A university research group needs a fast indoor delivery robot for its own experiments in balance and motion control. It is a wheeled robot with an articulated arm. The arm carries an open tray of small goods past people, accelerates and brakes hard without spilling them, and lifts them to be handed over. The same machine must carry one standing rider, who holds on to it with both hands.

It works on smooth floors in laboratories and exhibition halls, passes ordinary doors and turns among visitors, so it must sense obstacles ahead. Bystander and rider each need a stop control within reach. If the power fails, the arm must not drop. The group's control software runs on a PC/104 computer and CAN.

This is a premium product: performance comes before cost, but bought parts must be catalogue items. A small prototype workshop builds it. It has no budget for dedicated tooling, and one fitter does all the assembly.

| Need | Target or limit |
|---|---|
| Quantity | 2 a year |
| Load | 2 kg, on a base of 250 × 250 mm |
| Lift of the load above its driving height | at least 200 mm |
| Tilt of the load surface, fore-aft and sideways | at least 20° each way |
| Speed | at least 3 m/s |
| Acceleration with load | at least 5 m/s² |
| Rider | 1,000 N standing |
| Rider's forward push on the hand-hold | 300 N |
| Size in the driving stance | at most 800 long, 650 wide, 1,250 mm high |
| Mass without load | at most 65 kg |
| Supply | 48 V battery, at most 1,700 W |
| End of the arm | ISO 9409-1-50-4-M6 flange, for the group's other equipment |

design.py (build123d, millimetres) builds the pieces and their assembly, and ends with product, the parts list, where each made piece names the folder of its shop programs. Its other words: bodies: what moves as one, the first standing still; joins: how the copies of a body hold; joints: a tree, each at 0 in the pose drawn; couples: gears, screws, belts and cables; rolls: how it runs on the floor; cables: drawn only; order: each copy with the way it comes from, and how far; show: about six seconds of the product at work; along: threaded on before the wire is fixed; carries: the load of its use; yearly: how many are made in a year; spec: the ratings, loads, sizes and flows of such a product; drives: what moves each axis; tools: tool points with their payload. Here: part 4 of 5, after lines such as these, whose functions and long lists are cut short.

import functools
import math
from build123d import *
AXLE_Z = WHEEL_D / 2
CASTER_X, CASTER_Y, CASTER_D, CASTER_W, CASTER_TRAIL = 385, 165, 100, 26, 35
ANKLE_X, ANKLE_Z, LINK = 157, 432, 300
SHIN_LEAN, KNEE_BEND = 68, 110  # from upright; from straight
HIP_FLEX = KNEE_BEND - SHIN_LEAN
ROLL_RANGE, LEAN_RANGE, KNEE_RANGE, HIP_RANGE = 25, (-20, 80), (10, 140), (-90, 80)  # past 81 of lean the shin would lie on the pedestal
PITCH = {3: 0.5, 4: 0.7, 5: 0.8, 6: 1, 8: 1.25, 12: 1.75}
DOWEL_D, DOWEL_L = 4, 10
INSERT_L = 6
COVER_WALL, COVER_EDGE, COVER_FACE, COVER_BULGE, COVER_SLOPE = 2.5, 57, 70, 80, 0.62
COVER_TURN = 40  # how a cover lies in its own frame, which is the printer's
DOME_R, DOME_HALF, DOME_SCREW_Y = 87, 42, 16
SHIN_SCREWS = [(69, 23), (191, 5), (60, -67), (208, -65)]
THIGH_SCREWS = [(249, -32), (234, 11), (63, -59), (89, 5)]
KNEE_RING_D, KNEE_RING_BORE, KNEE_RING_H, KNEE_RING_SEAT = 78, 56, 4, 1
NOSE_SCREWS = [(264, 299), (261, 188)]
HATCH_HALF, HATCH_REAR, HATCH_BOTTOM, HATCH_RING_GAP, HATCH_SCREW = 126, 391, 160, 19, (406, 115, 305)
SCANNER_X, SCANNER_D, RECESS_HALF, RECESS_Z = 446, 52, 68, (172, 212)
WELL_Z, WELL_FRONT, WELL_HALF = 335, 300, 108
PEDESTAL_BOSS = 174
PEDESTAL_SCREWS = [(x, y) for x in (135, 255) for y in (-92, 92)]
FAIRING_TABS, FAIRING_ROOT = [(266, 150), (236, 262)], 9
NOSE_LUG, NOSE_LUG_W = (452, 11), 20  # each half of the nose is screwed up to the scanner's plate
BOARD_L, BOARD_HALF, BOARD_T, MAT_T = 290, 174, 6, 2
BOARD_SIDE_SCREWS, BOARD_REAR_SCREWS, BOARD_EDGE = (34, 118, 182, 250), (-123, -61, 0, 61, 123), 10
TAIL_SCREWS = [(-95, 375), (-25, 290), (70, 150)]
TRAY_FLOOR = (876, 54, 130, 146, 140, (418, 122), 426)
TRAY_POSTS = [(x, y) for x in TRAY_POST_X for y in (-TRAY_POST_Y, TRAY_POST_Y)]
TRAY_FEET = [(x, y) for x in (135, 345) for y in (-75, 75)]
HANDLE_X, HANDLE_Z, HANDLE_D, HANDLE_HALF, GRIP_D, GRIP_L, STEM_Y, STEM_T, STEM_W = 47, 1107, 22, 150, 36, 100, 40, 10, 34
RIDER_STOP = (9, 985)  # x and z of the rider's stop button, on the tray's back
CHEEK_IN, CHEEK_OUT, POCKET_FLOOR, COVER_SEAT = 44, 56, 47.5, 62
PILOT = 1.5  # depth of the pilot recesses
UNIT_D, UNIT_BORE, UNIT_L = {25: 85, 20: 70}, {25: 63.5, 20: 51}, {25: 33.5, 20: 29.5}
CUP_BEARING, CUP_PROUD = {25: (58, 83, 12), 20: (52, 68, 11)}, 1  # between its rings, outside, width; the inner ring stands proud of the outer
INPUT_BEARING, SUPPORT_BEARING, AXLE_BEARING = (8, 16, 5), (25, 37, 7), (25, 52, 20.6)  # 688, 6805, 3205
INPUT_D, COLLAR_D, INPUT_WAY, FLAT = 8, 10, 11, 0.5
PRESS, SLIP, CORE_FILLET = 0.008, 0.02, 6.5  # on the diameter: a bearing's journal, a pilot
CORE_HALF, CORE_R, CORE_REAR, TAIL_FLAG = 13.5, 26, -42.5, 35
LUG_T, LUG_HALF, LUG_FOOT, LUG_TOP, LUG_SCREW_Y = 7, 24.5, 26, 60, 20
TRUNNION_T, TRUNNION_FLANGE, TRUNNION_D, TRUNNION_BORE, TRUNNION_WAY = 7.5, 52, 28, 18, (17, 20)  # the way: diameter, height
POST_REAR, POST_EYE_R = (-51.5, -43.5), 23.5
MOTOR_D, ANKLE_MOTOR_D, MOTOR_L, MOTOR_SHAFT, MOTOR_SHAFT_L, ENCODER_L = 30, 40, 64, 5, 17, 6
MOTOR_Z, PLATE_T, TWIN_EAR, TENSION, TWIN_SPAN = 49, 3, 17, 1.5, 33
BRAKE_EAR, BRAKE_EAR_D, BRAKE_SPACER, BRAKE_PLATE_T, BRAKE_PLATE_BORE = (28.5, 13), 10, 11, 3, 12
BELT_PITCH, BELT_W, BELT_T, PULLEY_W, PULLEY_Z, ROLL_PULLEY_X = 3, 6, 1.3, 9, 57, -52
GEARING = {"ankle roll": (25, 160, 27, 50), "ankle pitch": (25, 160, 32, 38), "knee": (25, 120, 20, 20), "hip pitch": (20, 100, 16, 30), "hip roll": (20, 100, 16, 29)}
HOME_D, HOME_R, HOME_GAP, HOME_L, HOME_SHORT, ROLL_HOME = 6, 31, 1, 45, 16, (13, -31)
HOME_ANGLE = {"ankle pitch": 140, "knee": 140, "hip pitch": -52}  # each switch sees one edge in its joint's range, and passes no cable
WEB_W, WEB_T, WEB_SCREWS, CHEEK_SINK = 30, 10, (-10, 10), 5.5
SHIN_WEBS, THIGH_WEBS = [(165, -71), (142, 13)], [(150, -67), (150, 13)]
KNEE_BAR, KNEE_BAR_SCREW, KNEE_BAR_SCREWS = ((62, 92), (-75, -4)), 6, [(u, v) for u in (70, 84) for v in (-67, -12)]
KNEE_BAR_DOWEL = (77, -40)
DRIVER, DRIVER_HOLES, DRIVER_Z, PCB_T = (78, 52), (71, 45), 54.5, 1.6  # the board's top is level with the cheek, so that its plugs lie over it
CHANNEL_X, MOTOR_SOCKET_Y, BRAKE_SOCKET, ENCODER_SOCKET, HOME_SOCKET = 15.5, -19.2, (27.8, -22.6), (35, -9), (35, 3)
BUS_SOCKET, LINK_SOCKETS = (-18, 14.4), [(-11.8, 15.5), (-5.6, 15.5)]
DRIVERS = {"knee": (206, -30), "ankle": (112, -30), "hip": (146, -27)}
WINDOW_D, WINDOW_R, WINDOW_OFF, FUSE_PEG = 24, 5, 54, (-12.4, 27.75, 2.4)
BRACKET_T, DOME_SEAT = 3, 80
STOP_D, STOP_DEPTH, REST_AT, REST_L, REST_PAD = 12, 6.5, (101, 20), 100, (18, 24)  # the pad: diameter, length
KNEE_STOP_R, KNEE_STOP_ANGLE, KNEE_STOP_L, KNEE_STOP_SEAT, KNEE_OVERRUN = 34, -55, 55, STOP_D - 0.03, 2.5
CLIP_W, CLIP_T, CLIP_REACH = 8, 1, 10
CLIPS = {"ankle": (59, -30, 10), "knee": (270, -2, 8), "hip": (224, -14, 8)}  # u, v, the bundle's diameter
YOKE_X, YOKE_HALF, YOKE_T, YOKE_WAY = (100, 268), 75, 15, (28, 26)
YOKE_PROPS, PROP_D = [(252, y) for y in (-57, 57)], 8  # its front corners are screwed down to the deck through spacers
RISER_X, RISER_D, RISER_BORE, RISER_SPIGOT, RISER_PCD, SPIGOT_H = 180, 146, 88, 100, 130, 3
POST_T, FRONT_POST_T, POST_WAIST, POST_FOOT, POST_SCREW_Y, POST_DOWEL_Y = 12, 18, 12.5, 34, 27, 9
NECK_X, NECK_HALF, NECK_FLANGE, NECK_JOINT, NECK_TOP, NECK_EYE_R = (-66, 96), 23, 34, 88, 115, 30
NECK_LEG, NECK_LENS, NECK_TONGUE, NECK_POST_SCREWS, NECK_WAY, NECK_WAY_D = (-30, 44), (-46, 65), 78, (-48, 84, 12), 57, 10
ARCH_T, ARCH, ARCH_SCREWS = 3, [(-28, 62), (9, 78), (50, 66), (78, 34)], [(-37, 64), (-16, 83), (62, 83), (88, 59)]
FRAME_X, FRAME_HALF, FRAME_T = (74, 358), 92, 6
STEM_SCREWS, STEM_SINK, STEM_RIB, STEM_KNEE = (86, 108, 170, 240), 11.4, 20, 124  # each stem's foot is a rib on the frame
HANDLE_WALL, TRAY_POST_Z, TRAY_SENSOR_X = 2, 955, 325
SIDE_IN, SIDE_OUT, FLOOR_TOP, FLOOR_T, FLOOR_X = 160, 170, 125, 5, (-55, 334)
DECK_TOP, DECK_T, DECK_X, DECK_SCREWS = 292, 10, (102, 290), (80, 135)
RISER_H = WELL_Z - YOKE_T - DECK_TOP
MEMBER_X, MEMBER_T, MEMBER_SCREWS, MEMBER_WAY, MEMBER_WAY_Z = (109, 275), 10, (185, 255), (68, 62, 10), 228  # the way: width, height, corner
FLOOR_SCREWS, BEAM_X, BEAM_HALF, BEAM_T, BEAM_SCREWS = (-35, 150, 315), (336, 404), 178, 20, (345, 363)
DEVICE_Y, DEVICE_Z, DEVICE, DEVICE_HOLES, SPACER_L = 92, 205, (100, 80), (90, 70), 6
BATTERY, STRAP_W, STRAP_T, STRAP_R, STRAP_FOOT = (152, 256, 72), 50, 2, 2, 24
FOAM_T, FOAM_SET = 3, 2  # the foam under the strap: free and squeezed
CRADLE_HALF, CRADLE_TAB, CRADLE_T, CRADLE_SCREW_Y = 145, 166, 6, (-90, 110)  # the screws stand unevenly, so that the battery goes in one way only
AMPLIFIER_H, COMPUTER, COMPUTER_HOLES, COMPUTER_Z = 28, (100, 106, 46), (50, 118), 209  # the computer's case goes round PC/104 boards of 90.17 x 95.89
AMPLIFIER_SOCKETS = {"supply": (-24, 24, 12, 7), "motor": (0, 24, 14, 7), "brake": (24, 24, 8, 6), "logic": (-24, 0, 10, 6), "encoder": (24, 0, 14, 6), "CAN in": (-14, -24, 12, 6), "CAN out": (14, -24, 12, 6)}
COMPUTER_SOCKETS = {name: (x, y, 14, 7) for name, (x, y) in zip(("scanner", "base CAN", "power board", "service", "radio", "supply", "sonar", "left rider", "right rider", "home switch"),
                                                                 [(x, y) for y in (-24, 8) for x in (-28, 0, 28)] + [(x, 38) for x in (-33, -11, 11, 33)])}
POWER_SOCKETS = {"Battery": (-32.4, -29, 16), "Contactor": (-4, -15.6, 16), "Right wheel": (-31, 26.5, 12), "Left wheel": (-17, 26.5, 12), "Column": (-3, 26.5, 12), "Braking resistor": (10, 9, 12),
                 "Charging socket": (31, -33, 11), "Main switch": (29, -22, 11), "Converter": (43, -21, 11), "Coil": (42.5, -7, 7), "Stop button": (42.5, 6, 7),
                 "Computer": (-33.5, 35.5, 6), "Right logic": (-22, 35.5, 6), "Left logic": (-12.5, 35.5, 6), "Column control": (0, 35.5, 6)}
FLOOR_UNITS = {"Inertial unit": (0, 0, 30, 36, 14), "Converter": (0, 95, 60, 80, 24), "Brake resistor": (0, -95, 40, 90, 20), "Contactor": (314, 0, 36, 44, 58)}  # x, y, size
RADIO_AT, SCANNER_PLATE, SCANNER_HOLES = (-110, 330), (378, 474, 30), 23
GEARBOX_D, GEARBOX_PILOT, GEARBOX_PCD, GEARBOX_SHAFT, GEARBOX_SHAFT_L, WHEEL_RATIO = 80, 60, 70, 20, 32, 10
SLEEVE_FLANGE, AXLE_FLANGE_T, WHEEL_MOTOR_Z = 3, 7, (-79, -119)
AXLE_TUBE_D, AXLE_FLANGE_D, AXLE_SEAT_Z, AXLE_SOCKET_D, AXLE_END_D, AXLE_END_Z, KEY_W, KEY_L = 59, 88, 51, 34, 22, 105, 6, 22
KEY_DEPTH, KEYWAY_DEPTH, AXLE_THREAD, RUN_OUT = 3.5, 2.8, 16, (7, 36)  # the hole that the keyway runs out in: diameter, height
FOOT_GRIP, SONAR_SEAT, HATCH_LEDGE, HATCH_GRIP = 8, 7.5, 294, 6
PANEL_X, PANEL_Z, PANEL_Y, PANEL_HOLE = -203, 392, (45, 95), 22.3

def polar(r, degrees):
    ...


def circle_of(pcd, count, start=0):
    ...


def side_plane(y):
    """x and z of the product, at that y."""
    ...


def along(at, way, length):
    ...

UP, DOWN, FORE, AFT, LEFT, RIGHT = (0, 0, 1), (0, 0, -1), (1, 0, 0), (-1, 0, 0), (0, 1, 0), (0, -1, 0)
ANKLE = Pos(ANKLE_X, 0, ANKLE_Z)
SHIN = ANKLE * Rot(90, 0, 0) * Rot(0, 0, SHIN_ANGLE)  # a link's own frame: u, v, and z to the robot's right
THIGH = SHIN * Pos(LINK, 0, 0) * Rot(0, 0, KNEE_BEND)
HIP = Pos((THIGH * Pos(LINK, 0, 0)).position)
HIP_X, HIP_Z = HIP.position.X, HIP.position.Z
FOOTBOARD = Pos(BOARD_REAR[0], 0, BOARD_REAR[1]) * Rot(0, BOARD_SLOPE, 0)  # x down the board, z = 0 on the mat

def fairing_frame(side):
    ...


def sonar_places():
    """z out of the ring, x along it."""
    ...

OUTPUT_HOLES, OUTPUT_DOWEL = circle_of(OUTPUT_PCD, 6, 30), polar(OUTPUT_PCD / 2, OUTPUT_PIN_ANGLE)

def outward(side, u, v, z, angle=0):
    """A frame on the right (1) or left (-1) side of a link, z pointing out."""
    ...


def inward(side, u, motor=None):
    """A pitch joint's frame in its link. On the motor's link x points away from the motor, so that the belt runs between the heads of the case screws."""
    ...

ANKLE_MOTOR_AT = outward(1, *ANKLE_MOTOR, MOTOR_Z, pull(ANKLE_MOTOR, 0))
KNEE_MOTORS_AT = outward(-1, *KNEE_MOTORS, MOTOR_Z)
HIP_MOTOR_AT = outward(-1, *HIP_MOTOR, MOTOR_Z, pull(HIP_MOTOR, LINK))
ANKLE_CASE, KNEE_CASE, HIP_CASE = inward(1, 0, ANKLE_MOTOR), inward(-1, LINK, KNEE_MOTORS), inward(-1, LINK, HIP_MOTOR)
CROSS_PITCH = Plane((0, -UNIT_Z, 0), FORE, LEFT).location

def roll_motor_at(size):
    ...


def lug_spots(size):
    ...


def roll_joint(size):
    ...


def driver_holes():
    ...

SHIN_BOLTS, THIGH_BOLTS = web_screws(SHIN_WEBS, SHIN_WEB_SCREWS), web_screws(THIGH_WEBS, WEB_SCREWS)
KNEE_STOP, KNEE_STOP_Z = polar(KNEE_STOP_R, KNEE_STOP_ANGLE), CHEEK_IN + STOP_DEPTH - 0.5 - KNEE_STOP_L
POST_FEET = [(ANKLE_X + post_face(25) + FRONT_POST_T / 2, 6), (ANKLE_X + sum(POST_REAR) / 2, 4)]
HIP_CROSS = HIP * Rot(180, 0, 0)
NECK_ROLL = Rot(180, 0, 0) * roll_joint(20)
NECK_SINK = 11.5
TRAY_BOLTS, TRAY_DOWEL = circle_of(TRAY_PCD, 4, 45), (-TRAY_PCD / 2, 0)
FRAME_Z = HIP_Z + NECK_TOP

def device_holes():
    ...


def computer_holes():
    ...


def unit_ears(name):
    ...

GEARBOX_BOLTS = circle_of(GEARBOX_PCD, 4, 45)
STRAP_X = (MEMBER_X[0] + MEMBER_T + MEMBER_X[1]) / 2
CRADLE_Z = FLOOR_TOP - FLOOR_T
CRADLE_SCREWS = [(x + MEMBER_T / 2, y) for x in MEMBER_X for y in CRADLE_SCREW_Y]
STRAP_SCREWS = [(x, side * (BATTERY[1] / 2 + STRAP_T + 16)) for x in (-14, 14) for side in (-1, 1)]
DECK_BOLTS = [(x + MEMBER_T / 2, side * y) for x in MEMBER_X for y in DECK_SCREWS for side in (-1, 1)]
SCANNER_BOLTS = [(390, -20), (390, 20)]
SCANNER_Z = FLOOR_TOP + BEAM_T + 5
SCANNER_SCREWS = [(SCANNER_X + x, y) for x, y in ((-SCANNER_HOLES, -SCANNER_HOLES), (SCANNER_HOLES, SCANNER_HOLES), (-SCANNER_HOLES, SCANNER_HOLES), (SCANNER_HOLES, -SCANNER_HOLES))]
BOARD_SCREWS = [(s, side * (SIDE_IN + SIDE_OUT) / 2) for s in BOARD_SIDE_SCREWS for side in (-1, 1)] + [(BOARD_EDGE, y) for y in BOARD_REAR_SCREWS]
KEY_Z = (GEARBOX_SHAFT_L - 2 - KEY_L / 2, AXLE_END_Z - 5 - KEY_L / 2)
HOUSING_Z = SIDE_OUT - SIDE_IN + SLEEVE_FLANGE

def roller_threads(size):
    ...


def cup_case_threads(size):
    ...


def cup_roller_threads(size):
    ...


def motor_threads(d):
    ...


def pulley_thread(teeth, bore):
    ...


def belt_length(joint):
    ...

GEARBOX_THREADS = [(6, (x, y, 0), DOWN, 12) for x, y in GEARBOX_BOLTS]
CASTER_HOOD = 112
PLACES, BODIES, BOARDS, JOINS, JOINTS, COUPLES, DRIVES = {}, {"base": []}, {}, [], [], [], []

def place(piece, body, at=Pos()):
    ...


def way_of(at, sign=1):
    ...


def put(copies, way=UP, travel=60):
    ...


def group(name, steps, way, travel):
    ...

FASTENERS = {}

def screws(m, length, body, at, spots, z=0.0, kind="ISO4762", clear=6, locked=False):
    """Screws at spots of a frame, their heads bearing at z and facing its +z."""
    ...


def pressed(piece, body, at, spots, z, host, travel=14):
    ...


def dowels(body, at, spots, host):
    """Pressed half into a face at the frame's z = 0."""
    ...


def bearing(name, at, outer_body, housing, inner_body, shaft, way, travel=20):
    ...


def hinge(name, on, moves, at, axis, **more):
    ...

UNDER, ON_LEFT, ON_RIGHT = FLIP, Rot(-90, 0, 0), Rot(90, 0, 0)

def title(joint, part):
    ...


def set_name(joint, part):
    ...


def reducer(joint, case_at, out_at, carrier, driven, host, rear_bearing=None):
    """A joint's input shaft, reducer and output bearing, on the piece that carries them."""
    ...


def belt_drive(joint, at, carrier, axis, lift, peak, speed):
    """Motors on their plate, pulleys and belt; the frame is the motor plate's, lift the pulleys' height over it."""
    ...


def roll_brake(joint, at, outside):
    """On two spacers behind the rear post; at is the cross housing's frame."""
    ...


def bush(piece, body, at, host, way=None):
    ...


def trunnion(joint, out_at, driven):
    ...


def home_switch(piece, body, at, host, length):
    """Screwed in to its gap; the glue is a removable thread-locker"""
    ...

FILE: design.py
def support(joint, link, side, u, carrier, cheek, driven, journal):
    """The bearing and the home switch in the cheek opposite a reducer."""
    du, dv = polar(HOME_R, HOME_ANGLE[joint])
    switch = link * outward(side, u + du, dv, CORE_HALF + HOME_GAP)
    at = link * outward(side, u, 0, CHEEK_IN)
    return [bearing("Support bearing", at, carrier, cheek, driven, journal, way_of(at, -1)), home_switch("Home switch", carrier, switch, cheek, HOME_L)]


def driver(name, link, side, body, cheek):
    """A driver board, the bush in its window, and the clip that holds the cables between it and the joint."""
    at, (u, v, d) = link * outward(side, *DRIVERS[name], DRIVER_Z), CLIPS[name]
    clip = link * outward(side, u, v - CLIP_REACH, CHEEK_OUT, 90 - 90 * side)
    BOARDS[name] = body, at * Rot(0, 0, 180)
    return [bush("Window bush", body, at * Pos(WINDOW_OFF, 0, 0), cheek), put(place("Driver board", *BOARDS[name]), way_of(at), 20), screws(3, 8, body, at, driver_holes(), PCB_T),
            put(place(f"Cable clip {d}", body, clip), way_of(at), 20), screws(3, 8, body, clip, [(0, 0)], 2 * CLIP_T, "ISO7380")]


def on_side(side, spots):
    """Link coordinates in the frame of that side."""
    return [(u, side * v) for u, v in spots]


def cheek_screws(link, side, body, spots, m=5):
    return screws(m, 16, body, link * outward(side, 0, 0, CHEEK_OUT - CHEEK_SINK), on_side(side, spots))


def webs(piece, link, body, spots):
    steps = []
    for u, v in spots:
        web = place(piece, body, link * Pos(u, v, 0))
        steps.append([put(web), *(dowels(body, link * outward(side, u, v, CHEEK_IN), [(0, 0)], web) for side in (-1, 1))])
    return steps


def roll_stage(joint, at, body, outside, rear_post, post_at, peak, speed):
    """A cross housing with its roll drive, and the rear post that it turns in."""
    size = GEARING[joint][0]
    cross, post = place(f"{body.capitalize()} cross", body, at), place(rear_post, outside, post_at)
    aft = lambda x, y=0, z=0: at * Plane((x, y, z), z_dir=AFT).location
    steps = [put(cross), *reducer(joint, at * roll_joint(size), at * roll_joint(size), body, outside, cross, aft(POST_REAR[1] - SUPPORT_BEARING[2] + INPUT_BEARING[2]))]
    eye = [put(post), bearing("Support bearing", aft(POST_REAR[1]), outside, post, body, cross, FORE), home_switch("Short home switch", outside, aft(CORE_REAR - HOME_GAP, *ROLL_HOME), post, HOME_SHORT)]
    return post, [*steps, *group(joint + " post", eye, AFT, 30), *belt_drive(joint, at * roll_motor_at(size), body, FORE, CORE_REAR - ROLL_PULLEY_X, peak, speed)]


def under(spots):
    return [(x, -y) for x, y in spots]


COMPUTER_AT, POWER_AT = (Plane((MEMBER_X[1] + MEMBER_T, y, z), LEFT, FORE).location for y, z in ((-DEVICE_Y, COMPUTER_Z), (DEVICE_Y, DEVICE_Z)))


def amplifier_frame(side):
    return Plane((MEMBER_X[0], side * DEVICE_Y, DEVICE_Z), RIGHT, AFT).location


def build_chassis():
    sides = [place("Chassis side", "base", side_plane(y).location) for y in (-SIDE_IN, SIDE_OUT)]
    steps = [put(place("Chassis floor", "base")), put(sides),
             screws(5, 16, "base", UNDER, [(x, side * (SIDE_IN + SIDE_OUT) / 2) for x in FLOOR_SCREWS for side in (-1, 1)], FLOOR_T - FLOOR_TOP),
             put(members := [place("Cross member", "base", Plane.YZ.offset(x).location) for x in MEMBER_X], UP, 200)]
    steps += [bush("Member bush", "base", Plane((x, 0, MEMBER_WAY_Z), LEFT, way).location, member) for member, x, way in zip(members, (MEMBER_X[0], MEMBER_X[1] + MEMBER_T), (AFT, FORE))]
    steps += [screws(6, 20, "base", frame, [(x + MEMBER_T / 2, up * z) for x in MEMBER_X for z in MEMBER_SCREWS], SIDE_OUT) for frame, up in ((ON_RIGHT, 1), (ON_LEFT, -1))]
    steps += [put(place("Caster beam", "base"), DOWN), screws(6, 30, "base", UNDER, [(x, side * (SIDE_IN + SIDE_OUT) / 2) for x in BEAM_SCREWS for side in (-1, 1)], -FLOOR_TOP)]
    for piece, at, holes in (*(("Wheel amplifier", amplifier_frame(side), device_holes()) for side in (-1, 1)), ("Computer", COMPUTER_AT, computer_holes())):
        steps += [put(place(piece, "base", at), way_of(at), 40), screws(3, 10, "base", at, holes, 3)]
    at = POWER_AT
    steps += [put([place("Board spacer", "base", at * Pos(x, y)) for x, y in device_holes()], FORE, 20), put(place("Power board", "base", at * Pos(0, 0, SPACER_L)), FORE, 30),
              screws(3, 16, "base", at, device_holes(), SPACER_L + PCB_T)]
    for name, (x, y, *_) in FLOOR_UNITS.items():
        at = Pos(x, y, FLOOR_TOP)
        steps += [put(place(name, "base", at), UP, 200), screws(3, 8, "base", at, [(0, ear) for ear in unit_ears(name)], 3)]
    at = Plane((RADIO_AT[0], SIDE_IN, RADIO_AT[1]), FORE, RIGHT).location
    steps += [put(place("Radio receiver", "base", at), RIGHT), screws(3, 10, "base", at, [(0, ear) for ear in unit_ears("Inertial unit")], 3)]
    steps += [put(place("Scanner plate", "base")), screws(4, 12, "base", Pos(), SCANNER_BOLTS, SCANNER_Z),
              put(place("Laser scanner", "base", Pos(SCANNER_X, 0, SCANNER_Z))), screws(3, 10, "base", Pos(), SCANNER_SCREWS, SCANNER_Z + 5)]
    return steps


def build_battery():
    at = Pos(STRAP_X, 0, CRADLE_Z)
    strap, foam = place("Battery strap", "base", at), place("Battery foam", "base", at * Pos(0, 0, BATTERY[2] + FOAM_SET))
    battery, guides = place("Battery", "base", at), [place("Battery guide", "base", at * Pos(0, 0, BATTERY[2]) * Rot(0, 0, turn)) for turn in (0, 180)]
    JOINS.extend([[foam, strap, "glue"], *([guide, battery, "glue"] for guide in guides)])
    pack = [put(place("Battery cradle", "base")), put(battery), put(guides, UP, 20), *group("strap", [put(strap), put(foam, DOWN, 80)], UP, 80), screws(4, 8, "base", at, STRAP_SCREWS, STRAP_T)]
    return [*group("battery", pack, DOWN, 100), screws(5, 20, "base", UNDER, under(CRADLE_SCREWS), CRADLE_T - CRADLE_Z)]


def drive_frame(side):
    return Plane((0, side * SIDE_IN, AXLE_Z), FORE, (0, side, 0)).location


def key_at(at, d, z):
    return at * Plane((d / 2 - KEY_DEPTH, 0, z), UP, FORE).location


WHEEL_NAMES = {-1: "right wheel", 1: "left wheel"}


def build_wheel_drive(side):
    at, wheel, out = drive_frame(side), WHEEL_NAMES[side], (0, side, 0)
    spin = wheel + " rotor"
    unit = [place("Wheel gearbox", "base", at), place("Gearbox output", wheel, at), place("Wheel motor", "base", at), place("Wheel rotor", spin, at), place("Wheel encoder", "base", at), place("Wheel brake", "base", at)]
    key, housing, axle = place("Key", wheel, key_at(at, GEARBOX_SHAFT, KEY_Z[0])), place("Axle housing", "base", at), place("Axle", wheel, at)
    hub = [put(housing), bearing("Axle bearing", at * Pos(0, 0, AXLE_SEAT_Z), "base", housing, wheel, axle, way_of(at, -1), 75),
           put(place("Bearing sleeve", "base", at), way_of(at, -1), 60), put(axle, way_of(at, -1), 110)]
    hinge(wheel, "base", wheel, at, LEFT)
    hinge(spin, "base", spin, at, LEFT)
    COUPLES.append({"follows": spin, "drive": wheel, "ratio": WHEEL_RATIO, "between": [unit[3], unit[1]], "unit": True})
    DRIVES.append({"joint": wheel, "by": unit[2:4], "rated": 14, "peak": 45, "speed": 1080, "brake": True})
    return [{"group": wheel + " gearmotor", "steps": [put(unit), put(key, FORE, 12)]}, {"put": [f"@{wheel} gearmotor"], "path": [[0, -side * (GEARBOX_SHAFT_L + 4), 0], [-220, 0, 0]]},
            *group(wheel + " axle", hub, out, 45), screws(6, 30, "base", at, GEARBOX_BOLTS, HOUSING_Z + AXLE_FLANGE_T)]


def build_wheel(side):
    at, wheel, out = drive_frame(side), WHEEL_NAMES[side], (0, side, 0)
    key, rim, tyre, reflector = place("Key", wheel, key_at(at, AXLE_END_D, KEY_Z[1])), place("Wheel", wheel, at), place("Tyre", wheel, at), place("Reflector", wheel, at)
    bolt = screws(8, 16, wheel, at, [(0, 0)], AXLE_END_Z + 4, "ISO7380")
    JOINS.append([bolt["put"][0], f"Axle-{len(PLACES['Wheel'])}", "glue"])  # a removable thread-locker
    return [put(key, FORE, 12), put([rim, tyre, reflector], out), put(place("Wheel washer", wheel, at * Pos(0, 0, AXLE_END_Z + 1)), out, 10), bolt]


def build_caster(side):
    name, at = "right caster" if side < 0 else "left caster", Pos(CASTER_X, side * CASTER_Y, 0)
    hub = at * Pos(CASTER_TRAIL, 0, CASTER_D / 2) * ON_RIGHT
    hinge(name, "base", name, at * Pos(0, 0, CASTER_HOOD), UP)
    hinge(name + " wheel", name, name + " wheel", hub, LEFT)
    return [put([place("Caster stem", "base", at), place("Caster fork", name, at), place("Caster wheel", name + " wheel", hub), place("Caster tread", name + " wheel", hub)], DOWN, 30)]


def build_ankle():
    hinge("ankle roll", "base", "ankle", ANKLE, FORE, range=[-ROLL_RANGE, ROLL_RANGE])
    rear, steps = roll_stage("ankle roll", ANKLE, "ankle", "base", "Ankle rear post", ANKLE, 100, 150)
    steps += roll_brake("ankle roll", ANKLE, "base")
    front, yoke = place("Ankle front post", "base", ANKLE), place("Yoke plate", "base")
    steps += [put(front, FORE, 20), screws(5, 20, "base", ANKLE * roll_joint(25), OUTPUT_HOLES, UNIT_L[25] + POST_T - PILOT),
              put(place("Dome bracket", "ankle", ANKLE)), screws(3, 8, "ankle", ANKLE, lug_spots(25), LUG_TOP + BRACKET_T)]
    bushes = [bush("Yoke bush", "base", Pos(RISER_X, y, WELL_Z), yoke) for y in (-YOKE_WAY[0], YOKE_WAY[0])]
    steps += group("yoke", [put(yoke), *bushes, dowels("base", Pos(0, 0, WELL_Z), [(x, y) for x, _ in POST_FEET for y in (-POST_DOWEL_Y, POST_DOWEL_Y)], yoke)], DOWN, 20)
    steps += [screws(m, length, "base", UNDER, [(x, -POST_SCREW_Y), (x, POST_SCREW_Y)], YOKE_T - WELL_Z - m - 0.5) for (x, m), length in zip(POST_FEET, (20, 16))]
    steps += [put(place("Column riser", "base", Pos(RISER_X, 0, DECK_TOP)), DOWN), put(place("Deck", "base"), DOWN), screws(6, 50, "base", Pos(RISER_X, 0, DECK_TOP - DECK_T) * UNDER, circle_of(RISER_PCD, 8))]
    steps += [put([place("Yoke spacer", "base", Pos(x, y, DECK_TOP)) for x, y in YOKE_PROPS], FORE, 40), screws(4, 45, "base", Pos(), YOKE_PROPS, WELL_Z - 4.5)]
    return [*group("ankle", steps, UP, 80), screws(6, 20, "base", Pos(), DECK_BOLTS, DECK_TOP)]


def build_shin():
    hinge("ankle pitch", "ankle", "shin", ANKLE, LEFT, range=[limit - SHIN_LEAN for limit in LEAN_RANGE])
    hinge("knee", "shin", "thigh", THIGH, RIGHT, range=[limit - KNEE_BEND for limit in KNEE_RANGE])
    right, left, block = place("Shin cheek right", "shin", SHIN), place("Shin cheek left", "shin", SHIN), place("Knee block", "thigh", THIGH)
    ankle_journal, ankle_steps = trunnion("ankle pitch", ANKLE * CROSS_PITCH, "ankle")
    knee_journal, knee_steps = trunnion("knee", THIGH * inward(-1, 0), "thigh")
    first = [put(right), *reducer("ankle pitch", SHIN * ANKLE_CASE, ANKLE * CROSS_PITCH, "shin", "ankle", right), *belt_drive("ankle pitch", SHIN * ANKLE_MOTOR_AT, "shin", LEFT, PULLEY_Z - MOTOR_Z, 120, 210),
             *support("knee", SHIN, 1, LINK, "shin", right, "thigh", knee_journal), *driver("knee", SHIN, 1, "shin", right)]
    second = [put(left), *reducer("knee", SHIN * KNEE_CASE, THIGH * inward(-1, 0), "shin", "thigh", left), *belt_drive("knee", SHIN * KNEE_MOTORS_AT, "shin", RIGHT, PULLEY_Z - MOTOR_Z, 80, 280),
              *support("ankle pitch", SHIN, -1, 0, "shin", left, "ankle", ankle_journal), *driver("ankle", SHIN, -1, "shin", left),
              *group("knee block", [put(block), pressed("Knee stop", "thigh", THIGH, [KNEE_STOP], KNEE_STOP_Z, block, travel=30)], RIGHT, 30), *knee_steps,
              *(dowels("thigh", THIGH * outward(side, 0, 0, CHEEK_IN), on_side(side, [KNEE_BAR_DOWEL]), block) for side in (-1, 1))]
    steps = [*group("right shin", first, RIGHT, 100), *ankle_steps]
    for k, web in enumerate(webs("Shin web", SHIN, "shin", SHIN_WEBS)):
        steps += group(f"shin web {k + 1}", web, LEFT, 100)
    pin, pad = (place(piece, "shin", SHIN * Pos(*REST_AT, -length / 2)) for piece, length in (("Rest pin", REST_L), ("Rest pad", REST_PAD[1])))
    JOINS.append([pad, pin, "glue"])
    steps += group("rest", [put(pin), put(pad, LEFT, 70)], LEFT, 100)
    return [*steps, cheek_screws(SHIN, 1, "shin", SHIN_BOLTS), *group("left shin", second, LEFT, 120), cheek_screws(SHIN, -1, "shin", SHIN_BOLTS),
            {"put": [place("Ankle dome", "ankle", ANKLE)], "path": [[-29, 0, 0], [0, 0, 140]]}, screws(3, 20, "ankle", ANKLE, [(0, -DOME_SCREW_Y), (0, DOME_SCREW_Y)], DOME_SEAT, "ISO7380")]


def build_hip():
    hinge("hip roll", "hip", "tray", HIP, FORE, range=[-ROLL_RANGE, ROLL_RANGE])
    rear, steps = roll_stage("hip roll", HIP_CROSS, "hip", "tray", "Neck rear post", HIP, 50, 250)
    front, beam, cap = place("Neck front post", "tray", HIP), place("Neck beam", "tray", HIP), place("Hip cap", "tray", HIP * Plane.YZ.offset(NECK_X[1]).location)
    x0, x1, y = NECK_POST_SCREWS
    JOINS.append([cap, front, "glue"])
    steps += [put(place("Hip belt cover", "hip", HIP_CROSS), AFT), screws(3, 8, "hip", HIP_CROSS, lug_spots(20), LUG_TOP + COVER_WALL, "ISO7380"), *roll_brake("hip roll", HIP_CROSS, "tray"),
              put(front, FORE, 20), screws(5, 20, "tray", HIP * NECK_ROLL, OUTPUT_HOLES, UNIT_L[20] + POST_T - PILOT, clear=14), put(cap, FORE, 15),
              *(dowels("tray", HIP * Pos(0, 0, NECK_JOINT), [(x, 0)], post) for x, post in ((x0, rear), (x1, front))),
              *group("neck beam", [put(beam), bush("Neck bush", "tray", HIP * Pos(NECK_WAY, 0, NECK_TONGUE) * UNDER, beam)], UP, 60),
              screws(5, 25, "tray", HIP, [(x, side * y) for x in (x0, x1) for side in (-1, 1)], NECK_TOP - NECK_SINK, clear=14), pressed("Tray dowel", "tray", HIP, [TRAY_DOWEL], NECK_TOP - 7, beam)]
    for frame, up, y in ((ON_RIGHT, 1, -NECK_HALF), (ON_LEFT, -1, NECK_HALF + ARCH_T)):
        steps += [put(place("Arch plate", "tray", HIP * side_plane(y).location), way_of(frame), 30), screws(3, 8, "tray", HIP * frame, [(x, up * z) for x, z in ARCH_SCREWS], NECK_HALF + ARCH_T, "ISO7380")]
    return steps


def build_thigh():
    hinge("hip pitch", "thigh", "hip", HIP, LEFT, range=[limit - HIP_FLEX for limit in HIP_RANGE])
    left, right = place("Thigh cheek left", "thigh", THIGH), place("Thigh cheek right", "thigh", THIGH)
    journal, journal_steps = trunnion("hip pitch", HIP_CROSS * CROSS_PITCH, "hip")
    first = [put(left), *reducer("hip pitch", THIGH * HIP_CASE, HIP_CROSS * CROSS_PITCH, "thigh", "hip", left), *belt_drive("hip pitch", THIGH * HIP_MOTOR_AT, "thigh", LEFT, PULLEY_Z - MOTOR_Z, 50, 250)]
    second = [put(right), *support("hip pitch", THIGH, 1, LINK, "thigh", right, "hip", journal), *driver("hip", THIGH, 1, "thigh", right)]
    steps = [*group("left thigh", first, LEFT, 100)]
    for k, web in enumerate(webs("Link web", THIGH, "thigh", THIGH_WEBS)):
        steps += group(f"thigh web {k + 1}", web, RIGHT, 100)
    bolts = lambda side: [cheek_screws(THIGH, side, "thigh", KNEE_BAR_SCREWS, KNEE_BAR_SCREW), cheek_screws(THIGH, side, "thigh", THIGH_BOLTS)]
    return [*steps, *bolts(-1), *group("hip", build_hip(), RIGHT, 100), *journal_steps, *group("right thigh", second, RIGHT, 60), *bolts(1)]


def inserts(body, at, spots, z, host):
    return pressed("Insert", body, at, spots, z, host)


def panel_part(piece, body, spot):
    at = Plane(spot, z_dir=AFT).location
    return [put(place(piece, body, at), AFT, 70), put(place("Panel nut", body, at * Pos(0, 0, -9)), FORE, 45)]


def build_tray():
    tub, chin, back, top, brow, nape, chevron = (place(piece, "tray") for piece in ("Tray tub", "Tray chin", "Tray back", "Tray top", "Tray brow", "Tray nape", "Chevron"))
    JOINS.extend([[chin, tub, "glue"], [back, tub, "glue"], [brow, top, "glue"], [nape, top, "glue"], [chevron, chin, "glue"]])
    sensor = Pos(TRAY_SENSOR_X, 0, FRAME_Z + FRAME_T)
    frame = [put(plate := place("Tray frame", "tray")), pressed("Centring ring", "tray", Pos(HIP_X, 0, FRAME_Z) * UNDER, [(0, 0)], 0, plate), bush("Neck bush", "tray", Pos(HIP_X + NECK_WAY, 0, FRAME_Z + FRAME_T), plate),
             put([place("Handle stem", "tray", side_plane(y + STEM_T / 2).location) for y in (-STEM_Y, STEM_Y)]),
             screws(5, 16, "tray", UNDER, [(x, y) for x in STEM_SCREWS for y in (-STEM_Y, STEM_Y)], -FRAME_Z, "ISO10642"),
             put(place("Inertial unit", "tray", sensor)), screws(3, 8, "tray", sensor, [(0, ear) for ear in unit_ears("Inertial unit")], 3),
             *group("lower tray shell", [put(tub), put(chin, FORE), put(back, AFT), put(chevron, FORE), *panel_part("Stop button", "tray", (RIDER_STOP[0], 0, RIDER_STOP[1]))], DOWN, 260), screws(4, 12, "tray", UNDER, TRAY_FEET, -TRAY_FLOOR[0], "ISO7380")]
    steps = [*group("tray frame", frame, UP, 30), screws(6, 16, "tray", Pos(HIP_X, 0, FRAME_Z + FRAME_T), TRAY_BOLTS)]
    steps += [*group("upper tray shell", [put(top), put(brow, FORE), put(nape, AFT), inserts("tray", UNDER, TRAY_POSTS, -TRAY_POST_Z, top)], UP, 200), screws(4, 14, "tray", UNDER, TRAY_POSTS, FOOT_GRIP - TRAY_POST_Z, clear=70)]
    bar = place("Handlebar", "tray", Pos(HANDLE_X, 0, HANDLE_Z) * ON_RIGHT)
    steps += [put(bar, RIGHT, 200), screws(4, 35, "tray", Pos(HANDLE_X, 0, HANDLE_Z + STEM_W / 2), [(0, -STEM_Y), (0, STEM_Y)], 0, "ISO7380")]
    for frame in (ON_RIGHT, ON_LEFT):
        JOINS.append([grip := place("Grip", "tray", Pos(HANDLE_X, 0, HANDLE_Z) * frame * Pos(0, 0, HANDLE_HALF)), bar, "glue"])
        steps.append(put(grip, way_of(frame), 110))
    return steps


def build_link_covers():
    steps = []
    for link, at, spots in (("thigh", THIGH, THIGH_SCREWS), ("shin", SHIN, SHIN_SCREWS)):
        for side, hand in ((1, "right"), (-1, "left")):
            frame = at * outward(side, 0, 0, 0)
            cover = place(f"{link.capitalize()} cover {hand}", link, at * Rot(0, 0, -COVER_TURN))
            steps += [put(cover, way_of(frame), 100), screws(3, 14, link, frame, on_side(side, spots), COVER_SEAT, clear=16)]
            if link == "shin":
                JOINS.append([ring_copy := place("Knee ring", link, frame * Pos(LINK, 0, COVER_FACE - KNEE_RING_SEAT)), cover, "glue"])
                steps.append(put(ring_copy, way_of(frame), 10))
    return steps


HANDS = ((-1, "right", ON_RIGHT), (1, "left", ON_LEFT))


def shell_screws(side, frame, spots, foot, length=16, clear=45):
    return screws(4, length, "base", frame, [(x, -side * z) for x, z in spots], foot + FOOT_GRIP, clear=clear)


def build_tail():
    steps, under_z = [], -MAT_T - BOARD_T
    for (side, hand, frame), parts in zip(HANDS, (("Stop button", "Service socket"), ("Main switch", "Charging socket"))):
        shell = place("Tail " + hand, "base")
        half = [put(shell), inserts("base", FOOTBOARD, [(BOARD_EDGE, y) for y in BOARD_REAR_SCREWS if y * side > 0], under_z, shell)]
        for piece, y in zip(parts, PANEL_Y):
            half += panel_part(piece, "base", (PANEL_X, side * y, PANEL_Z))
        steps += [*group(hand + " tail", half, way_of(frame), 220), shell_screws(side, frame, TAIL_SCREWS, SIDE_OUT)]
    board, mat = place("Footboard", "base", FOOTBOARD), place("Mat", "base", FOOTBOARD)
    pads = [place("Rider sensor", "base", FOOTBOARD * Pos(BOARD_L / 2, y, under_z - 5)) for y in (-80, 80)]
    JOINS.extend([copy, board, "glue"] for copy in (mat, *pads))
    up = way_of(FOOTBOARD)
    steps += group("footboard", [put(board), put(mat, up, 10), put(pads, way_of(FOOTBOARD, -1), 10)], up, 30)
    lengths = {16: BOARD_SCREWS[:8], 12: [spot for spot in BOARD_SCREWS[8:] if spot[1]], 6: [(BOARD_EDGE, 0)]}  # the middle screw stands over the tail's seam, and only fills its hole
    return steps + [screws(4, length, "base", FOOTBOARD, spots, -MAT_T, "ISO7380") for length, spots in lengths.items()]


def build_base_shells():
    pedestal = place("Pedestal", "base")
    steps = [put(pedestal), *(inserts("base", frame, [(NOSE_SCREWS[0][0], -side * NOSE_SCREWS[0][1])], PEDESTAL_BOSS, pedestal) for side, _, frame in HANDS)]
    for at in sonar_places():
        unit = [place("Sonar", "base", at), *(place("Transducer", "base", at * Pos(x, 0, 2.5 - SONAR_SEAT)) for x in (-9.5, 9.5))]
        JOINS.append([unit[0], pedestal, "glue"])
        steps.append(put(unit, way_of(at), 15))
    steps = [{"group": "pedestal", "steps": steps}, {"put": ["@pedestal"], "path": [[0, 0, 8], [330, 0, 0]]}, screws(4, 16, "base", Pos(), PEDESTAL_SCREWS, DECK_TOP + FOOT_GRIP, clear=240)]
    x, y, _ = HATCH_SCREW
    for side, hand, frame in HANDS:
        nose = place("Nose " + hand, "base")
        steps += [put(place("Fairing " + hand, "base", fairing_frame(side)), way_of(frame), 130), shell_screws(side, frame, FAIRING_TABS, SIDE_OUT, clear=20),
                  *group(hand + " nose", [put(nose), inserts("base", Pos(), [(x, side * y)], HATCH_LEDGE, nose)], (0.6, 0.8 * side, 0), 300),
                  shell_screws(side, frame, NOSE_SCREWS[:1], PEDESTAL_BOSS, 14), shell_screws(side, frame, NOSE_SCREWS[1:], SIDE_OUT),
                  screws(4, 12, "base", UNDER, under([(NOSE_LUG[0], side * NOSE_LUG[1])]), FOOT_GRIP - FLOOR_TOP - BEAM_T, clear=30)]
    return steps + [put(place("Hatch", "base"), FORE, 110), screws(4, 12, "base", Pos(), [(x, -y), (x, y)], HATCH_LEDGE + HATCH_GRIP, clear=10)]


ORDER = [*build_chassis(), *build_wheel_drive(-1), *build_wheel_drive(1), *build_caster(-1), *build_caster(1), *build_tail(), *build_ankle(), *build_shin(), *build_thigh(),
         *build_tray(), *build_link_covers(), *build_wheel(-1), *build_wheel(1), *build_base_shells(), *build_battery()]


# ================================================================ the product
def made(piece, material, finish):
    return {piece: {"folder": piece.lower().replace(" ", "_"), "material": material, "finish": finish}}


def all_made(pieces, material, finish):
    return {name: entry for piece in pieces.split(", ") for name, entry in made(piece, material, finish).items()}


def bought(name, finish=None, grams=None, threads=(), male=False, **more):
    listed = [{"male": male, "d": m, "pitch": PITCH.get(m, 1), "from": list(at), "to": list(along(at, way, depth))} for m, at, way, depth in threads]
    return {"bought": name, **({"finish": finish} if finish else {}), **({"grams": grams} if grams else {}), **({"threads": listed} if listed else {}), **more}


ALUMINIUM, ALLOY, SILVER = "aluminium 6061-T6", "aluminium 7075-T6", "#b9bfc4 paint"
MOTOR = "brushless servo motor 48 V 200 W, 30 x 64, 0.13 N m, 0.83 N m peak, with 3.3 V 1000-line encoder"
BRAKED_MOTOR = MOTOR + " and power-off brake 48 V 7 W, 1.5 N m"
LARGE_MOTOR = "brushless servo motor 48 V 200 W, 40 x 64, 0.24 N m at 8000 rpm, 0.9 N m peak, with 3.3 V 1000-line encoder and power-off brake 48 V 7 W, 1.5 N m"
FLAT_BRAKE = "spring-applied brake 48 V 7 W, 1.3 N m, 56 x 14, with hub"
GEARMOTOR = "flat brushless motor 48 V 600 W 1.5 N m with encoder, power-off brake 48 V 10 W 2.5 N m, and 10:1 planetary gearbox, size 80"
CASTER, WHEEL, SONAR = "swivel caster 100 mm with M12 stem, 80 kg", "16 inch cast wheel with pneumatic tyre and reflector", "ultrasonic range finder 5 V, 40 kHz, I2C"


CUP_RATING = {(25, 160): (229, 408), (25, 120): (217, 395), (20, 100): (107, 191)}  # N m, repeated and momentary peak, by size and ratio


def joint_parts():
    parts = {}
    for joint, (size, ratio, small, large) in GEARING.items():
        big = size == 25
        if joint.endswith("roll"):
            name = f"sealed crossed roller bearing for strain wave size {size}, {UNIT_D[size]} mm"
            parts[f"Roller bearing {size} outer"] = bought(name, "blackened steel", (240, 410)[big])
            parts[f"Roller bearing {size} inner"] = bought(name, "steel", (190, 260)[big], roller_threads(size))
            name, weights = f"strain wave reducer component set, flat, size {size}, {ratio}:1", ((75, 20, 40), (130, 35, 75))
        else:
            name = f"sealed crossed roller bearing for cup strain wave size {size}, {CUP_BEARING[size][1]} mm"
            parts[f"Roller bearing {size} cup skirt"] = bought(name, "blackened steel", (210, 330)[big], cup_case_threads(size))
            parts[f"Roller bearing {size} cup outer"] = bought(name, "blackened steel", (130, 260)[big])
            parts[f"Roller bearing {size} cup inner"] = bought(name, "steel", (145, 205)[big], cup_roller_threads(size))
            repeated, momentary = CUP_RATING[size, ratio]
            name, weights = f"strain wave reducer component set, high-torque cup, size {size}, {ratio}:1, {repeated} N m repeated peak, {momentary} momentary", ((105, 45, 100), (190, 65, 200))
        for part, grams in zip(("Circular spline", "Flexspline", "Wave generator"), weights[big]):
            parts[set_name(joint, part)] = bought(name, "steel", grams)
        for piece, teeth, bore in ((title(joint, "pulley"), large, INPUT_D), (f"Motor pulley {small}", small, MOTOR_SHAFT)):
            parts[piece] = bought(f"timing pulley 3 mm pitch, {teeth} teeth, {bore} mm D bore, {'two' if bore == MOTOR_SHAFT else 'no'} flanges", "aluminium", threads=pulley_thread(teeth, bore), material="aluminium 6061-T6")
        parts[title(joint, "belt")] = bought(f"timing belt 3 mm pitch, 6 wide, {belt_length(joint)} long", "black rubber", material="rubber CR")
    return parts


PIECES = {
    **all_made("Shin cover right, Shin cover left, Thigh cover right, Thigh cover left, Ankle dome, Hip belt cover, Hip cap, Fairing right, Fairing left, Pedestal, Nose right, Nose left, Hatch, "
               "Tail right, Tail left, Tray tub, Tray chin, Tray back, Tray top, Tray brow, Tray nape", "PA12", SILVER),
    **all_made("Saddle bush, Window bush, Member bush, Battery guide", "PA12", "white plastic"),
    **made("Chevron", "ABS", "chrome"),
    **made("Knee ring", ALUMINIUM, "polished aluminium"),
    **all_made("Shin cheek right, Shin cheek left, Thigh cheek right, Thigh cheek left, Shin web, Link web, Knee block, Yoke plate, Column riser, Neck front post, Neck rear post, Neck beam, Arch plate, Dome bracket, Brake plate, "
               "Tray frame, Centring ring, Handle stem, Handlebar, Chassis side, Chassis floor, Battery cradle, Cross member, Deck, Caster beam, Scanner plate, Footboard, Axle housing, Bearing sleeve", ALUMINIUM, "aluminium"),
    **all_made("Ankle front post, Ankle rear post, Trunnion", ALLOY, "aluminium"),

    **all_made("Ankle cross, Hip cross", ALUMINIUM, "black anodised aluminium"),
    **all_made("Pitch shaft, Ankle roll shaft, Hip roll shaft, Axle", "alloy steel 42CrMo4", "steel"),
    **all_made("Motor plate, Knee motor plate, Ankle motor plate", "stainless steel 304", "stainless steel"),
    **made("Battery strap", "aluminium 5052-H32", "aluminium"),
    **made("Mat", "rubber", "black rubber"),
    **all_made("Driver board, Power board", "FR4", "green"),
    **joint_parts(),
    **{piece: bought(name, "zinc steel" if name.startswith("ISO7380 M4") else None) for piece, name in FASTENERS.items()},
    "Dowel": bought(f"ISO2338 {DOWEL_D}x{DOWEL_L}"),
    "Diamond pin": bought(f"hardened diamond locating pin {DOWEL_D} x {DOWEL_L}, press-fit shank, {DOWEL_D - SLIP:g} over the lands", "steel", 0.8),
    "Tray dowel": bought("ISO2338 6x12"),
    "Rest pin": bought(f"hardened dowel pin ISO 8734 {STOP_D} x {REST_L}", "steel", 88),
    "Knee stop": bought(f"hardened dowel pin ISO 8734 {STOP_D} x {KNEE_STOP_L}", "steel", 49),
    "Rest pad": bought(f"polyurethane tube 90 Shore A, {STOP_D} x {REST_PAD[0]} x {REST_PAD[1]}", "#c9a227 rubber", material="rubber PU"),
    "Battery foam": bought(f"self-adhesive EPDM foam, {FOAM_T} thick", "black rubber", material="foam"),
    **{piece: bought(f"nylon cable bush for a {d} mm hole", "white plastic", material="PA6") for piece, d in (("Trunnion bush", TRUNNION_BORE), ("Yoke bush", YOKE_WAY[1]), ("Neck bush", NECK_WAY_D))},
    **{f"Cable clip {d}": bought(f"nylon P-clip {d} mm", "white plastic", material="PA6") for *_, d in CLIPS.values()},
    "Insert": bought(f"INSERT M4x{INSERT_L}"),
    **{f"Input bearing {part}": bought("BEARING 688") for part in ("inner", "outer")},
    **{f"Support bearing {part}": bought("BEARING 6805") for part in ("inner", "outer")},
    **{f"Axle bearing {part}": bought("double row angular contact ball bearing 3205-2RS", "steel", grams) for part, grams in (("inner", 55), ("outer", 125))},
    "Key": bought("parallel key DIN 6885 A 6 x 6 x 22", "steel", 6),
    "Wheel washer": bought("washer 8.4 x 32 x 3", "zinc steel", 17),
    "Board spacer": bought("spacer 3.2 x 6 x 6", "white plastic", material="PA6"),
    "Motor": bought(MOTOR, "black paint", 225, motor_threads(MOTOR_D)),
    "Rotor": bought(MOTOR, "steel", 75),
    "Encoder": bought(MOTOR, "black plastic", 15),
    **{kind + part: entry for kind, name, d, grams in (("Braked motor", BRAKED_MOTOR, MOTOR_D, (225, 80)), ("Ankle motor", LARGE_MOTOR, ANKLE_MOTOR_D, (330, 110)))
       for part, entry in (("", bought(name, "black paint", grams[0], motor_threads(d))), (" rotor", bought(name, "steel", grams[1])), (" encoder", bought(name, "black plastic", 15)), (" brake", bought(name, "zinc steel", 140)))},
    "Roll brake": bought(FLAT_BRAKE, "blackened steel", 165),
    "Roll brake hub": bought(FLAT_BRAKE, "steel", 12),
    "Yoke spacer": bought(f"spacer 4.3 x {PROP_D} x {RISER_H}", "aluminium", material="aluminium 6061-T6"),
    "Brake spacer": bought(f"spacer 3.2 x 6 x {BRAKE_SPACER}", "aluminium", material="aluminium 6061-T6"),
    "Home switch": bought("inductive proximity switch M6 x 45, 12 V, 2 mm range on any metal", "stainless steel", 9, [(HOME_D, (0, 0, 0), UP, HOME_L)], True),
    "Short home switch": bought("inductive proximity switch M6 x 16, 12 V, 2 mm range on any metal", "stainless steel", 4, [(HOME_D, (0, 0, 0), UP, HOME_SHORT)], True),
    "Wheel gearbox": bought(GEARMOTOR, "blackened steel", 1450, GEARBOX_THREADS),
    "Gearbox output": bought(GEARMOTOR, "steel", 650),
    "Wheel motor": bought(GEARMOTOR, "black paint", 650),
    "Wheel rotor": bought(GEARMOTOR, "steel", 450),
    "Wheel encoder": bought(GEARMOTOR, "black plastic", 40),
    "Wheel brake": bought(GEARMOTOR, "zinc steel", 340),
    "Wheel": bought(WHEEL, "#9aa0a6 paint", 1250),
    "Tyre": bought(WHEEL, "black rubber", 520, material="rubber NR"),
    "Reflector": bought(WHEEL, "clear", 12),
    "Caster stem": bought(CASTER, "zinc steel", 90, [(12, (0, 0, FLOOR_TOP), UP, 18)], True),
    "Caster fork": bought(CASTER, "#a9aeb0 plastic", 130),
    "Caster wheel": bought(CASTER, "#a9aeb0 plastic", 110),
    "Caster tread": bought(CASTER, "#6f7472 rubber", 70),
    "Grip": bought("handlebar grip 22 x 100", "black rubber", 55, material="rubber"),
    "Battery": bought("lithium battery pack 48 V 12 Ah, 60 A peak, with protection circuit and thermistor", "#1f4e9c plastic", 3900),
    "Wheel amplifier": bought("servo amplifier 48 V 20 A, 40 A peak, CAN, with separate logic supply and brake output", "black paint", 330),
    "Computer": bought("PC/104 computer 12 V 15 W with two terminated CAN ports, USB, I2C, digital inputs and a relay output, in its case", "aluminium", 480),
    "Inertial unit": bought("inertial measurement unit 9 to 60 V, CAN with 120 ohm terminator", "#d2691e paint", 30),
    "Converter": bought("DC converter 48 V to 12 V, 60 W", "aluminium", 190),
    "Brake resistor": bought("braking resistor 4.7 ohm 100 W in an aluminium case, with thermal cut-out", "#b8962e paint", 140),
    "Contactor": bought("DC contactor 48 V 100 A, coil 48 V 3 W", "black plastic", 190),
    "Radio receiver": bought("radio control receiver 2.4 GHz, USB", "black plastic", 25),
    "Laser scanner": bought("laser range scanner 5 V 2.5 W, USB", "#2b2b2e plastic", 160),
    "Sonar": bought(SONAR, "black plastic", 4),
    "Transducer": bought(SONAR, "aluminium", 1),
    "Rider sensor": bought("bonded strain sensor with switching output, 12 V", "black plastic", 6),
    **{piece: bought(name, finish, 45, [(22, (0, 0, 0), DOWN, 40)], True) for piece, name, finish in (
        ("Stop button", "emergency stop button 22 mm, 2 NC, 6 A", "#c0281e plastic"), ("Main switch", "rotary main switch 22 mm, 48 V 10 A", "black plastic"),
        ("Charging socket", "panel charging socket 22 mm, 48 V 5 A", "black plastic"), ("Service socket", "panel Ethernet socket 22 mm", "black plastic"))},
    "Panel nut": bought("panel nut M22 x 1", "black plastic", 3, [(22, (0, 0, 0), UP, 5)]),
}

# ================================================================ cables
CORE, BUS, LEAD, SIGNAL, THIN, CABLE_BEND = 5, 4.5, 3.5, 2.8, 2, 3.2  # diameters; a bend's radius in diameters
BASE, BLACK, RED, GREY = Pos(), "black rubber", "#a3201a rubber", "#55585c rubber"


def cable(d, finish, *legs):
    """Straight runs with a bend at each corner. A leg is a body, a frame, and corners in that frame."""
    corners = [(body, (frame * Pos(*spot)).position) for body, frame, spots in legs for spot in spots]
    ways = [(b - a).normalized() for (_, a), (_, b) in zip(corners, corners[1:])]
    through, r = [(*corners[0], ways[0])], CABLE_BEND * d
    for (body, corner), before, after in zip(corners[1:], ways, ways[1:]):
        half = math.radians(before.get_angle(after)) / 2
        middle = [(body, corner + (after - before).normalized() * r * (1 / math.cos(half) - 1), (before + after).normalized())] if half > 0.3 else []
        through += [(body, corner - before * r * math.tan(half), before), *middle, (body, corner + after * r * math.tan(half), after)]
    through.append((*corners[-1], ways[-1]))
    return {"d": d, "finish": finish, "through": [[body, [round(v, 2) for v in at], [round(v, 4) for v in way]] for body, at, way in through]}


def into(body, frame, mouth, way, run=24):
    """A cable's last leg: straight into a socket."""
    return body, frame, [along(mouth, way, run), mouth]


def out_of(leg):
    return *leg[:2], leg[2][::-1]


def upright_socket(board, spot, channel=1):
    """On a driver board; channel -1 is the one nearer the window."""
    return *BOARDS[board], [(channel * spot[0], -spot[1], PCB_T + 7)]


def motor_socket(board, channel):
    return into(*BOARDS[board], (channel * CHANNEL_X, 14.2 - MOTOR_SOCKET_Y, PCB_T + 2.6), LEFT, 13)


def bus_socket(board, run=22):
    return into(*BOARDS[board], (BUS_SOCKET[0] - 13.2, -BUS_SOCKET[1], PCB_T + 2.6), AFT, run)


def power_socket(name, across=0, down=0):
    x, y, height = POWER_SOCKETS[name]
    return into("base", POWER_AT, (x + across, -y - down, SPACER_L + PCB_T + height), UP)


def computer_socket(name):
    return into("base", COMPUTER_AT, (*COMPUTER_SOCKETS[name][:2], COMPUTER[2]), UP, 16)


def amplifier_socket(side, name):
    return into("base", amplifier_frame(side), (*AMPLIFIER_SOCKETS[name][:2], AMPLIFIER_H), UP, 18)


# Rails
#   Battery, 48 V, 40 A (60 A peak): pack, two 6 mm2 cores, power board, 40 A fuse. The charging socket has a 5 A fuse.
#   Drives, 48 V: through the contactor to each wheel amplifier and to the column's bus, each with a 20 A fuse. The controller shares out the column's 20 A (30 A for a second).
#   Logic, 48 V, 5 A fuse: main switch, then the converter, ON and RUN. 12 V, 5 A: converter to the computer, which feeds the base's sensors.
#   ON, 48 V, 1 A fuse: the logic of driver boards (which make 12 V and 3.3 V) and amplifiers, the tray's inertial unit and the stop loop. A stop leaves it on, so no position is lost.
#   RUN, 48 V, 2 A fuse: all seven brakes, the precharge and the contactor's coil, through the stop relay.
#   Stop loop: ON, the rider's button, the tail's button, the stop relay. A button, or the radio's watchdog, makes the computer brake under power and set the robot on its casters;
#   two seconds after a button the relay cuts the drives and the brakes close in any case. They also close when the supply fails.
# Motors, encoders and brakes (column: 5 A, 17 A peak; wheels: 13 A, 40 A peak); there are no fans. A released brake is pulsed down to 2 W.
#   Ankle board, in the shin's left cheek: ankle roll and ankle pitch with their brakes, and the ankle pitch home switch.
#   Knee board, in the shin's right cheek: both knee motors, the knee's brake and its home switch.
#   Hip board, in the thigh's right cheek: hip pitch and hip roll with their brakes and home switches.
#   Wheel amplifiers: one wheel motor, its encoder and its brake each. The power board's chopper switches the braking resistor.
# CAN: one line from the computer through the power board and the three driver boards, one through both amplifiers; each ends in an inertial unit's terminator.
# Other sensors, to the computer: laser scanner and radio (USB), sonar ring (I2C), rider sensors and ankle roll home switch (inputs).
# The looms are fine-stranded single cores in thin ETFE, laced and without a jacket: bus 2 x 2 mm2 (2.2 across each), wheel motor 3 x 2 mm2, column motor 3 x 1 mm2 (1.5), control 6 x 0.2 mm2 (0.9),
# encoder 8 x 0.1 mm2 (0.7), brake and switch 2 or 3 x 0.2 mm2. They cross each pitch joint on its axis, inside the trunnion: there they are left unlaced and laid at mid-range,
# so that the cores wind round each other and are not twisted as one rod. They are clipped to the cheek; at the roll joints they hang in a loop.
# Every loom ends in a keyed plug; the bus goes on from the same plug. Each is drawn to its socket's mouth, without its cores and plug
CABLES = [
    # Column: bus and control
    cable(BUS, BLACK, out_of(power_socket("Column")), ("base", BASE, [(294, 25, 225), (241, 30, 262), (207, 32, 286)]), ("base", ANKLE, [(28, 24, -109)]),
          ("ankle", ANKLE, [(35, 25, -36), (36, 27, -6), (-12, 37, 1)]), ("shin", SHIN, [(2, -12, -67), (38, -23, -59), (74, -33, -66), (70, -68, -59), (154, -74, -63)]),
          bus_socket("ankle")),  # bus, power board to ankle board
    cable(BUS, BLACK, out_of(bus_socket("ankle")), ("shin", SHIN, [(175, -27, -55), (170, -20, 3), (214, -21, 25), (259, -31, 27), (275, -46, 56)]), bus_socket("knee")),  # bus, ankle board to knee board
    cable(BUS, BLACK, out_of(bus_socket("knee", 8)), ("shin", SHIN, [(255, -2, 59), (309, 2, 65)]),
          ("thigh", THIGH, [(1, -1, 31), (37, -7, 25), (85, 12, 15), (184, -9, 1), (211, -46, 53)]), bus_socket("hip")),  # bus, knee board to hip board
    cable(SIGNAL, GREY, out_of(power_socket("Column control")), ("base", BASE, [(286, 25, 219), (207, 39, 262), (175, 33, 341)]), ("base", ANKLE, [(23, 33, -82)]),
          ("ankle", ANKLE, [(24, 26, -52), (25, 23, -1), (-4, 45, 4)]), ("shin", SHIN, [(9, 1, -57), (48, -30, -64), (58, -31, -59), (92, -32, -64)]),
          upright_socket("ankle", LINK_SOCKETS[1])),  # control, power board to ankle board
    cable(SIGNAL, GREY, upright_socket("ankle", LINK_SOCKETS[0]),
          ("shin", SHIN, [(137, -34, -64), (144, -33, -63), (156, -33, -60), (169, -17, -22), (185, -13, 10), (254, -23, 43), (254, -20, 58), (232, -27, 65)]),
          upright_socket("knee", LINK_SOCKETS[0])),  # control, ankle board to knee board
    cable(SIGNAL, GREY, upright_socket("knee", LINK_SOCKETS[1]), ("shin", SHIN, [(227, -2, 64), (274, -4, 62), (298, -6, 55)]),
          ("thigh", THIGH, [(1, 4, 37), (32, -9, 32), (54, 6, 21), (99, 5, 27), (172, -6, 15), (205, -24, 57), (176, -26, 63)]), upright_socket("hip", LINK_SOCKETS[0])),  # control, knee board to hip board
    cable(SIGNAL, GREY, upright_socket("hip", LINK_SOCKETS[1]), ("thigh", THIGH, [(183, 9, 65), (205, -12, 59), (246, -16, 59), (298, 1, 65)]),
          ("hip", HIP, [(-4, -36, -1), (30, -18, -8), (8, -41, 21), (-20, -40, 22), (-20, -28, 31), (12, -17, 47), (36, -8, 59)]),
          ("tray", HIP, [(56, -1, 76), (59, -1, 125), (74, 0, 139), (91, 0, 135)])),  # control, hip board to the tray's inertial unit
    *(cable(THIN, finish, ("tray", HIP, [(91, y, 135), (84, y, 150)]), ("tray", BASE, [(132, y, 954), (74, y, 985), (49, y, 985)])) for finish, y in ((BLACK, 4), (RED, 7))),  # rider's stop button, out and back from that unit's plug
    # Column: motors
    cable(LEAD, RED, ("ankle", ANKLE, [(15, 23, 42), (34, 32, 42), (32, 35, -6), (3, 35, -3)]), ("shin", SHIN, [(-5, 7, -66), (2, -42, -60), (66, -31, -62), (70, 6, -64), (80, 15, -61)]),
          motor_socket("ankle", 1)),  # ankle roll
    cable(LEAD, RED, ("shin", SHIN, [(150, -28, -8), (166, -27, -39), (164, -23, -63), (147, 14, -64)]), motor_socket("ankle", -1)),  # ankle pitch
    cable(LEAD, RED, ("shin", SHIN, [(228, 0, 9), (237, 2, 14), (256, -21, 42), (260, -37, 57), (240, -74, 64)]), motor_socket("knee", -1)),  # first knee motor
    cable(LEAD, RED, ("shin", SHIN, [(243, -47, 4), (252, -23, 23), (256, -26, 62), (176, -44, 62), (163, -73, 66)]), motor_socket("knee", 1)),  # second knee motor
    cable(LEAD, RED, ("thigh", THIGH, [(174, -24, 6), (197, -30, 38), (200, -29, 62), (109, -44, 64), (106, -71, 61)]), motor_socket("hip", 1)),  # hip pitch
    cable(LEAD, RED, ("hip", HIP, [(15, -15, -43), (17, -28, -27), (20, -31, -5), (-4, -43, 2)]), ("thigh", THIGH, [(289, 1, 60), (253, -10, 61), (216, -14, 62), (181, -71, 60)]),
          motor_socket("hip", -1)),  # hip roll
    # Column: encoders
    cable(SIGNAL, GREY, ("ankle", ANKLE, [(24, 23, 42), (25, 27, 36), (25, 32, 15), (0, 28, -7)]), ("shin", SHIN, [(1, -5, -57), (16, -28, -60), (66, -29, -59)]),
          upright_socket("ankle", ENCODER_SOCKET)),  # ankle roll
    cable(SIGNAL, GREY, ("shin", SHIN, [(149, -34, -18), (164, -30, -44), (161, -27, -54)]), upright_socket("ankle", ENCODER_SOCKET, -1)),  # ankle pitch
    cable(SIGNAL, GREY, ("shin", SHIN, [(243, -14, 18), (249, -22, 32), (257, -33, 52)]), upright_socket("knee", ENCODER_SOCKET, -1)),  # first knee motor
    cable(SIGNAL, GREY, ("shin", SHIN, [(242, -42, 18), (252, -33, 24), (252, -30, 65), (190, -34, 65)]), upright_socket("knee", ENCODER_SOCKET)),  # second knee motor
    cable(SIGNAL, GREY, ("thigh", THIGH, [(174, -20, 18), (183, -23, 21), (198, -27, 61), (127, -34, 64)]), upright_socket("hip", ENCODER_SOCKET)),  # hip pitch
    cable(SIGNAL, GREY, ("hip", HIP, [(24, -15, -43), (21, -18, -42), (15, -25, -40), (10, -33, -33), (18, -37, -1), (-6, -38, 7)]),
          ("thigh", THIGH, [(299, -4, 58), (275, -23, 63), (215, -14, 59), (211, -31, 57)]), upright_socket("hip", ENCODER_SOCKET, -1)),  # hip roll
    # Column: brakes
    cable(THIN, BLACK, ("base", ANKLE, [(-69, 10, -26), (-65, 16, -41), (-45, 26, -40)]), ("ankle", ANKLE, [(-27, 30, -37), (0, 37, -40), (27, 41, -4), (-3, 32, 9)]),
          ("shin", SHIN, [(2, 0, -69), (46, -30, -66), (64, -28, -65)]), upright_socket("ankle", BRAKE_SOCKET)),  # ankle roll
    cable(THIN, BLACK, ("shin", SHIN, [(149, -22, -30), (161, -32, -50), (160, -27, -59)]), upright_socket("ankle", BRAKE_SOCKET, -1)),  # ankle pitch
    cable(THIN, BLACK, ("shin", SHIN, [(247, -41, 31), (252, -37, 46), (250, -38, 60)]), upright_socket("knee", BRAKE_SOCKET, -1)),  # knee
    cable(THIN, BLACK, ("thigh", THIGH, [(179, -26, 31), (193, -32, 45), (190, -37, 62), (141, -41, 61)]), upright_socket("hip", BRAKE_SOCKET)),  # hip pitch
    cable(THIN, BLACK, ("tray", HIP, [(-72, -28, 0), (-68, -38, 2), (-48, -39, 8)]), ("hip", HIP, [(-2, -32, 17), (15, -28, 13), (17, -26, 0), (1, -32, 2)]),
          ("thigh", THIGH, [(296, -6, 58), (233, -13, 58), (215, -12, 61), (194, -30, 64)]), upright_socket("hip", BRAKE_SOCKET, -1)),  # hip roll
    # Column: home switches
    cable(THIN, GREY, ("shin", SHIN, [(-24, 20, -60), (-10, 24, -64), (13, 14, -63), (28, 1, -66), (57, -22, -72)]), upright_socket("ankle", HOME_SOCKET)),  # ankle pitch
    cable(THIN, GREY, ("shin", SHIN, [(276, 20, 60), (260, -4, 65), (251, -15, 64)]), upright_socket("knee", HOME_SOCKET, -1)),  # knee
    cable(THIN, GREY, ("thigh", THIGH, [(319, -24, 60), (309, -24, 60), (268, -25, 62), (210, -25, 66), (163, -24, 65)]), upright_socket("hip", HOME_SOCKET)),  # hip pitch
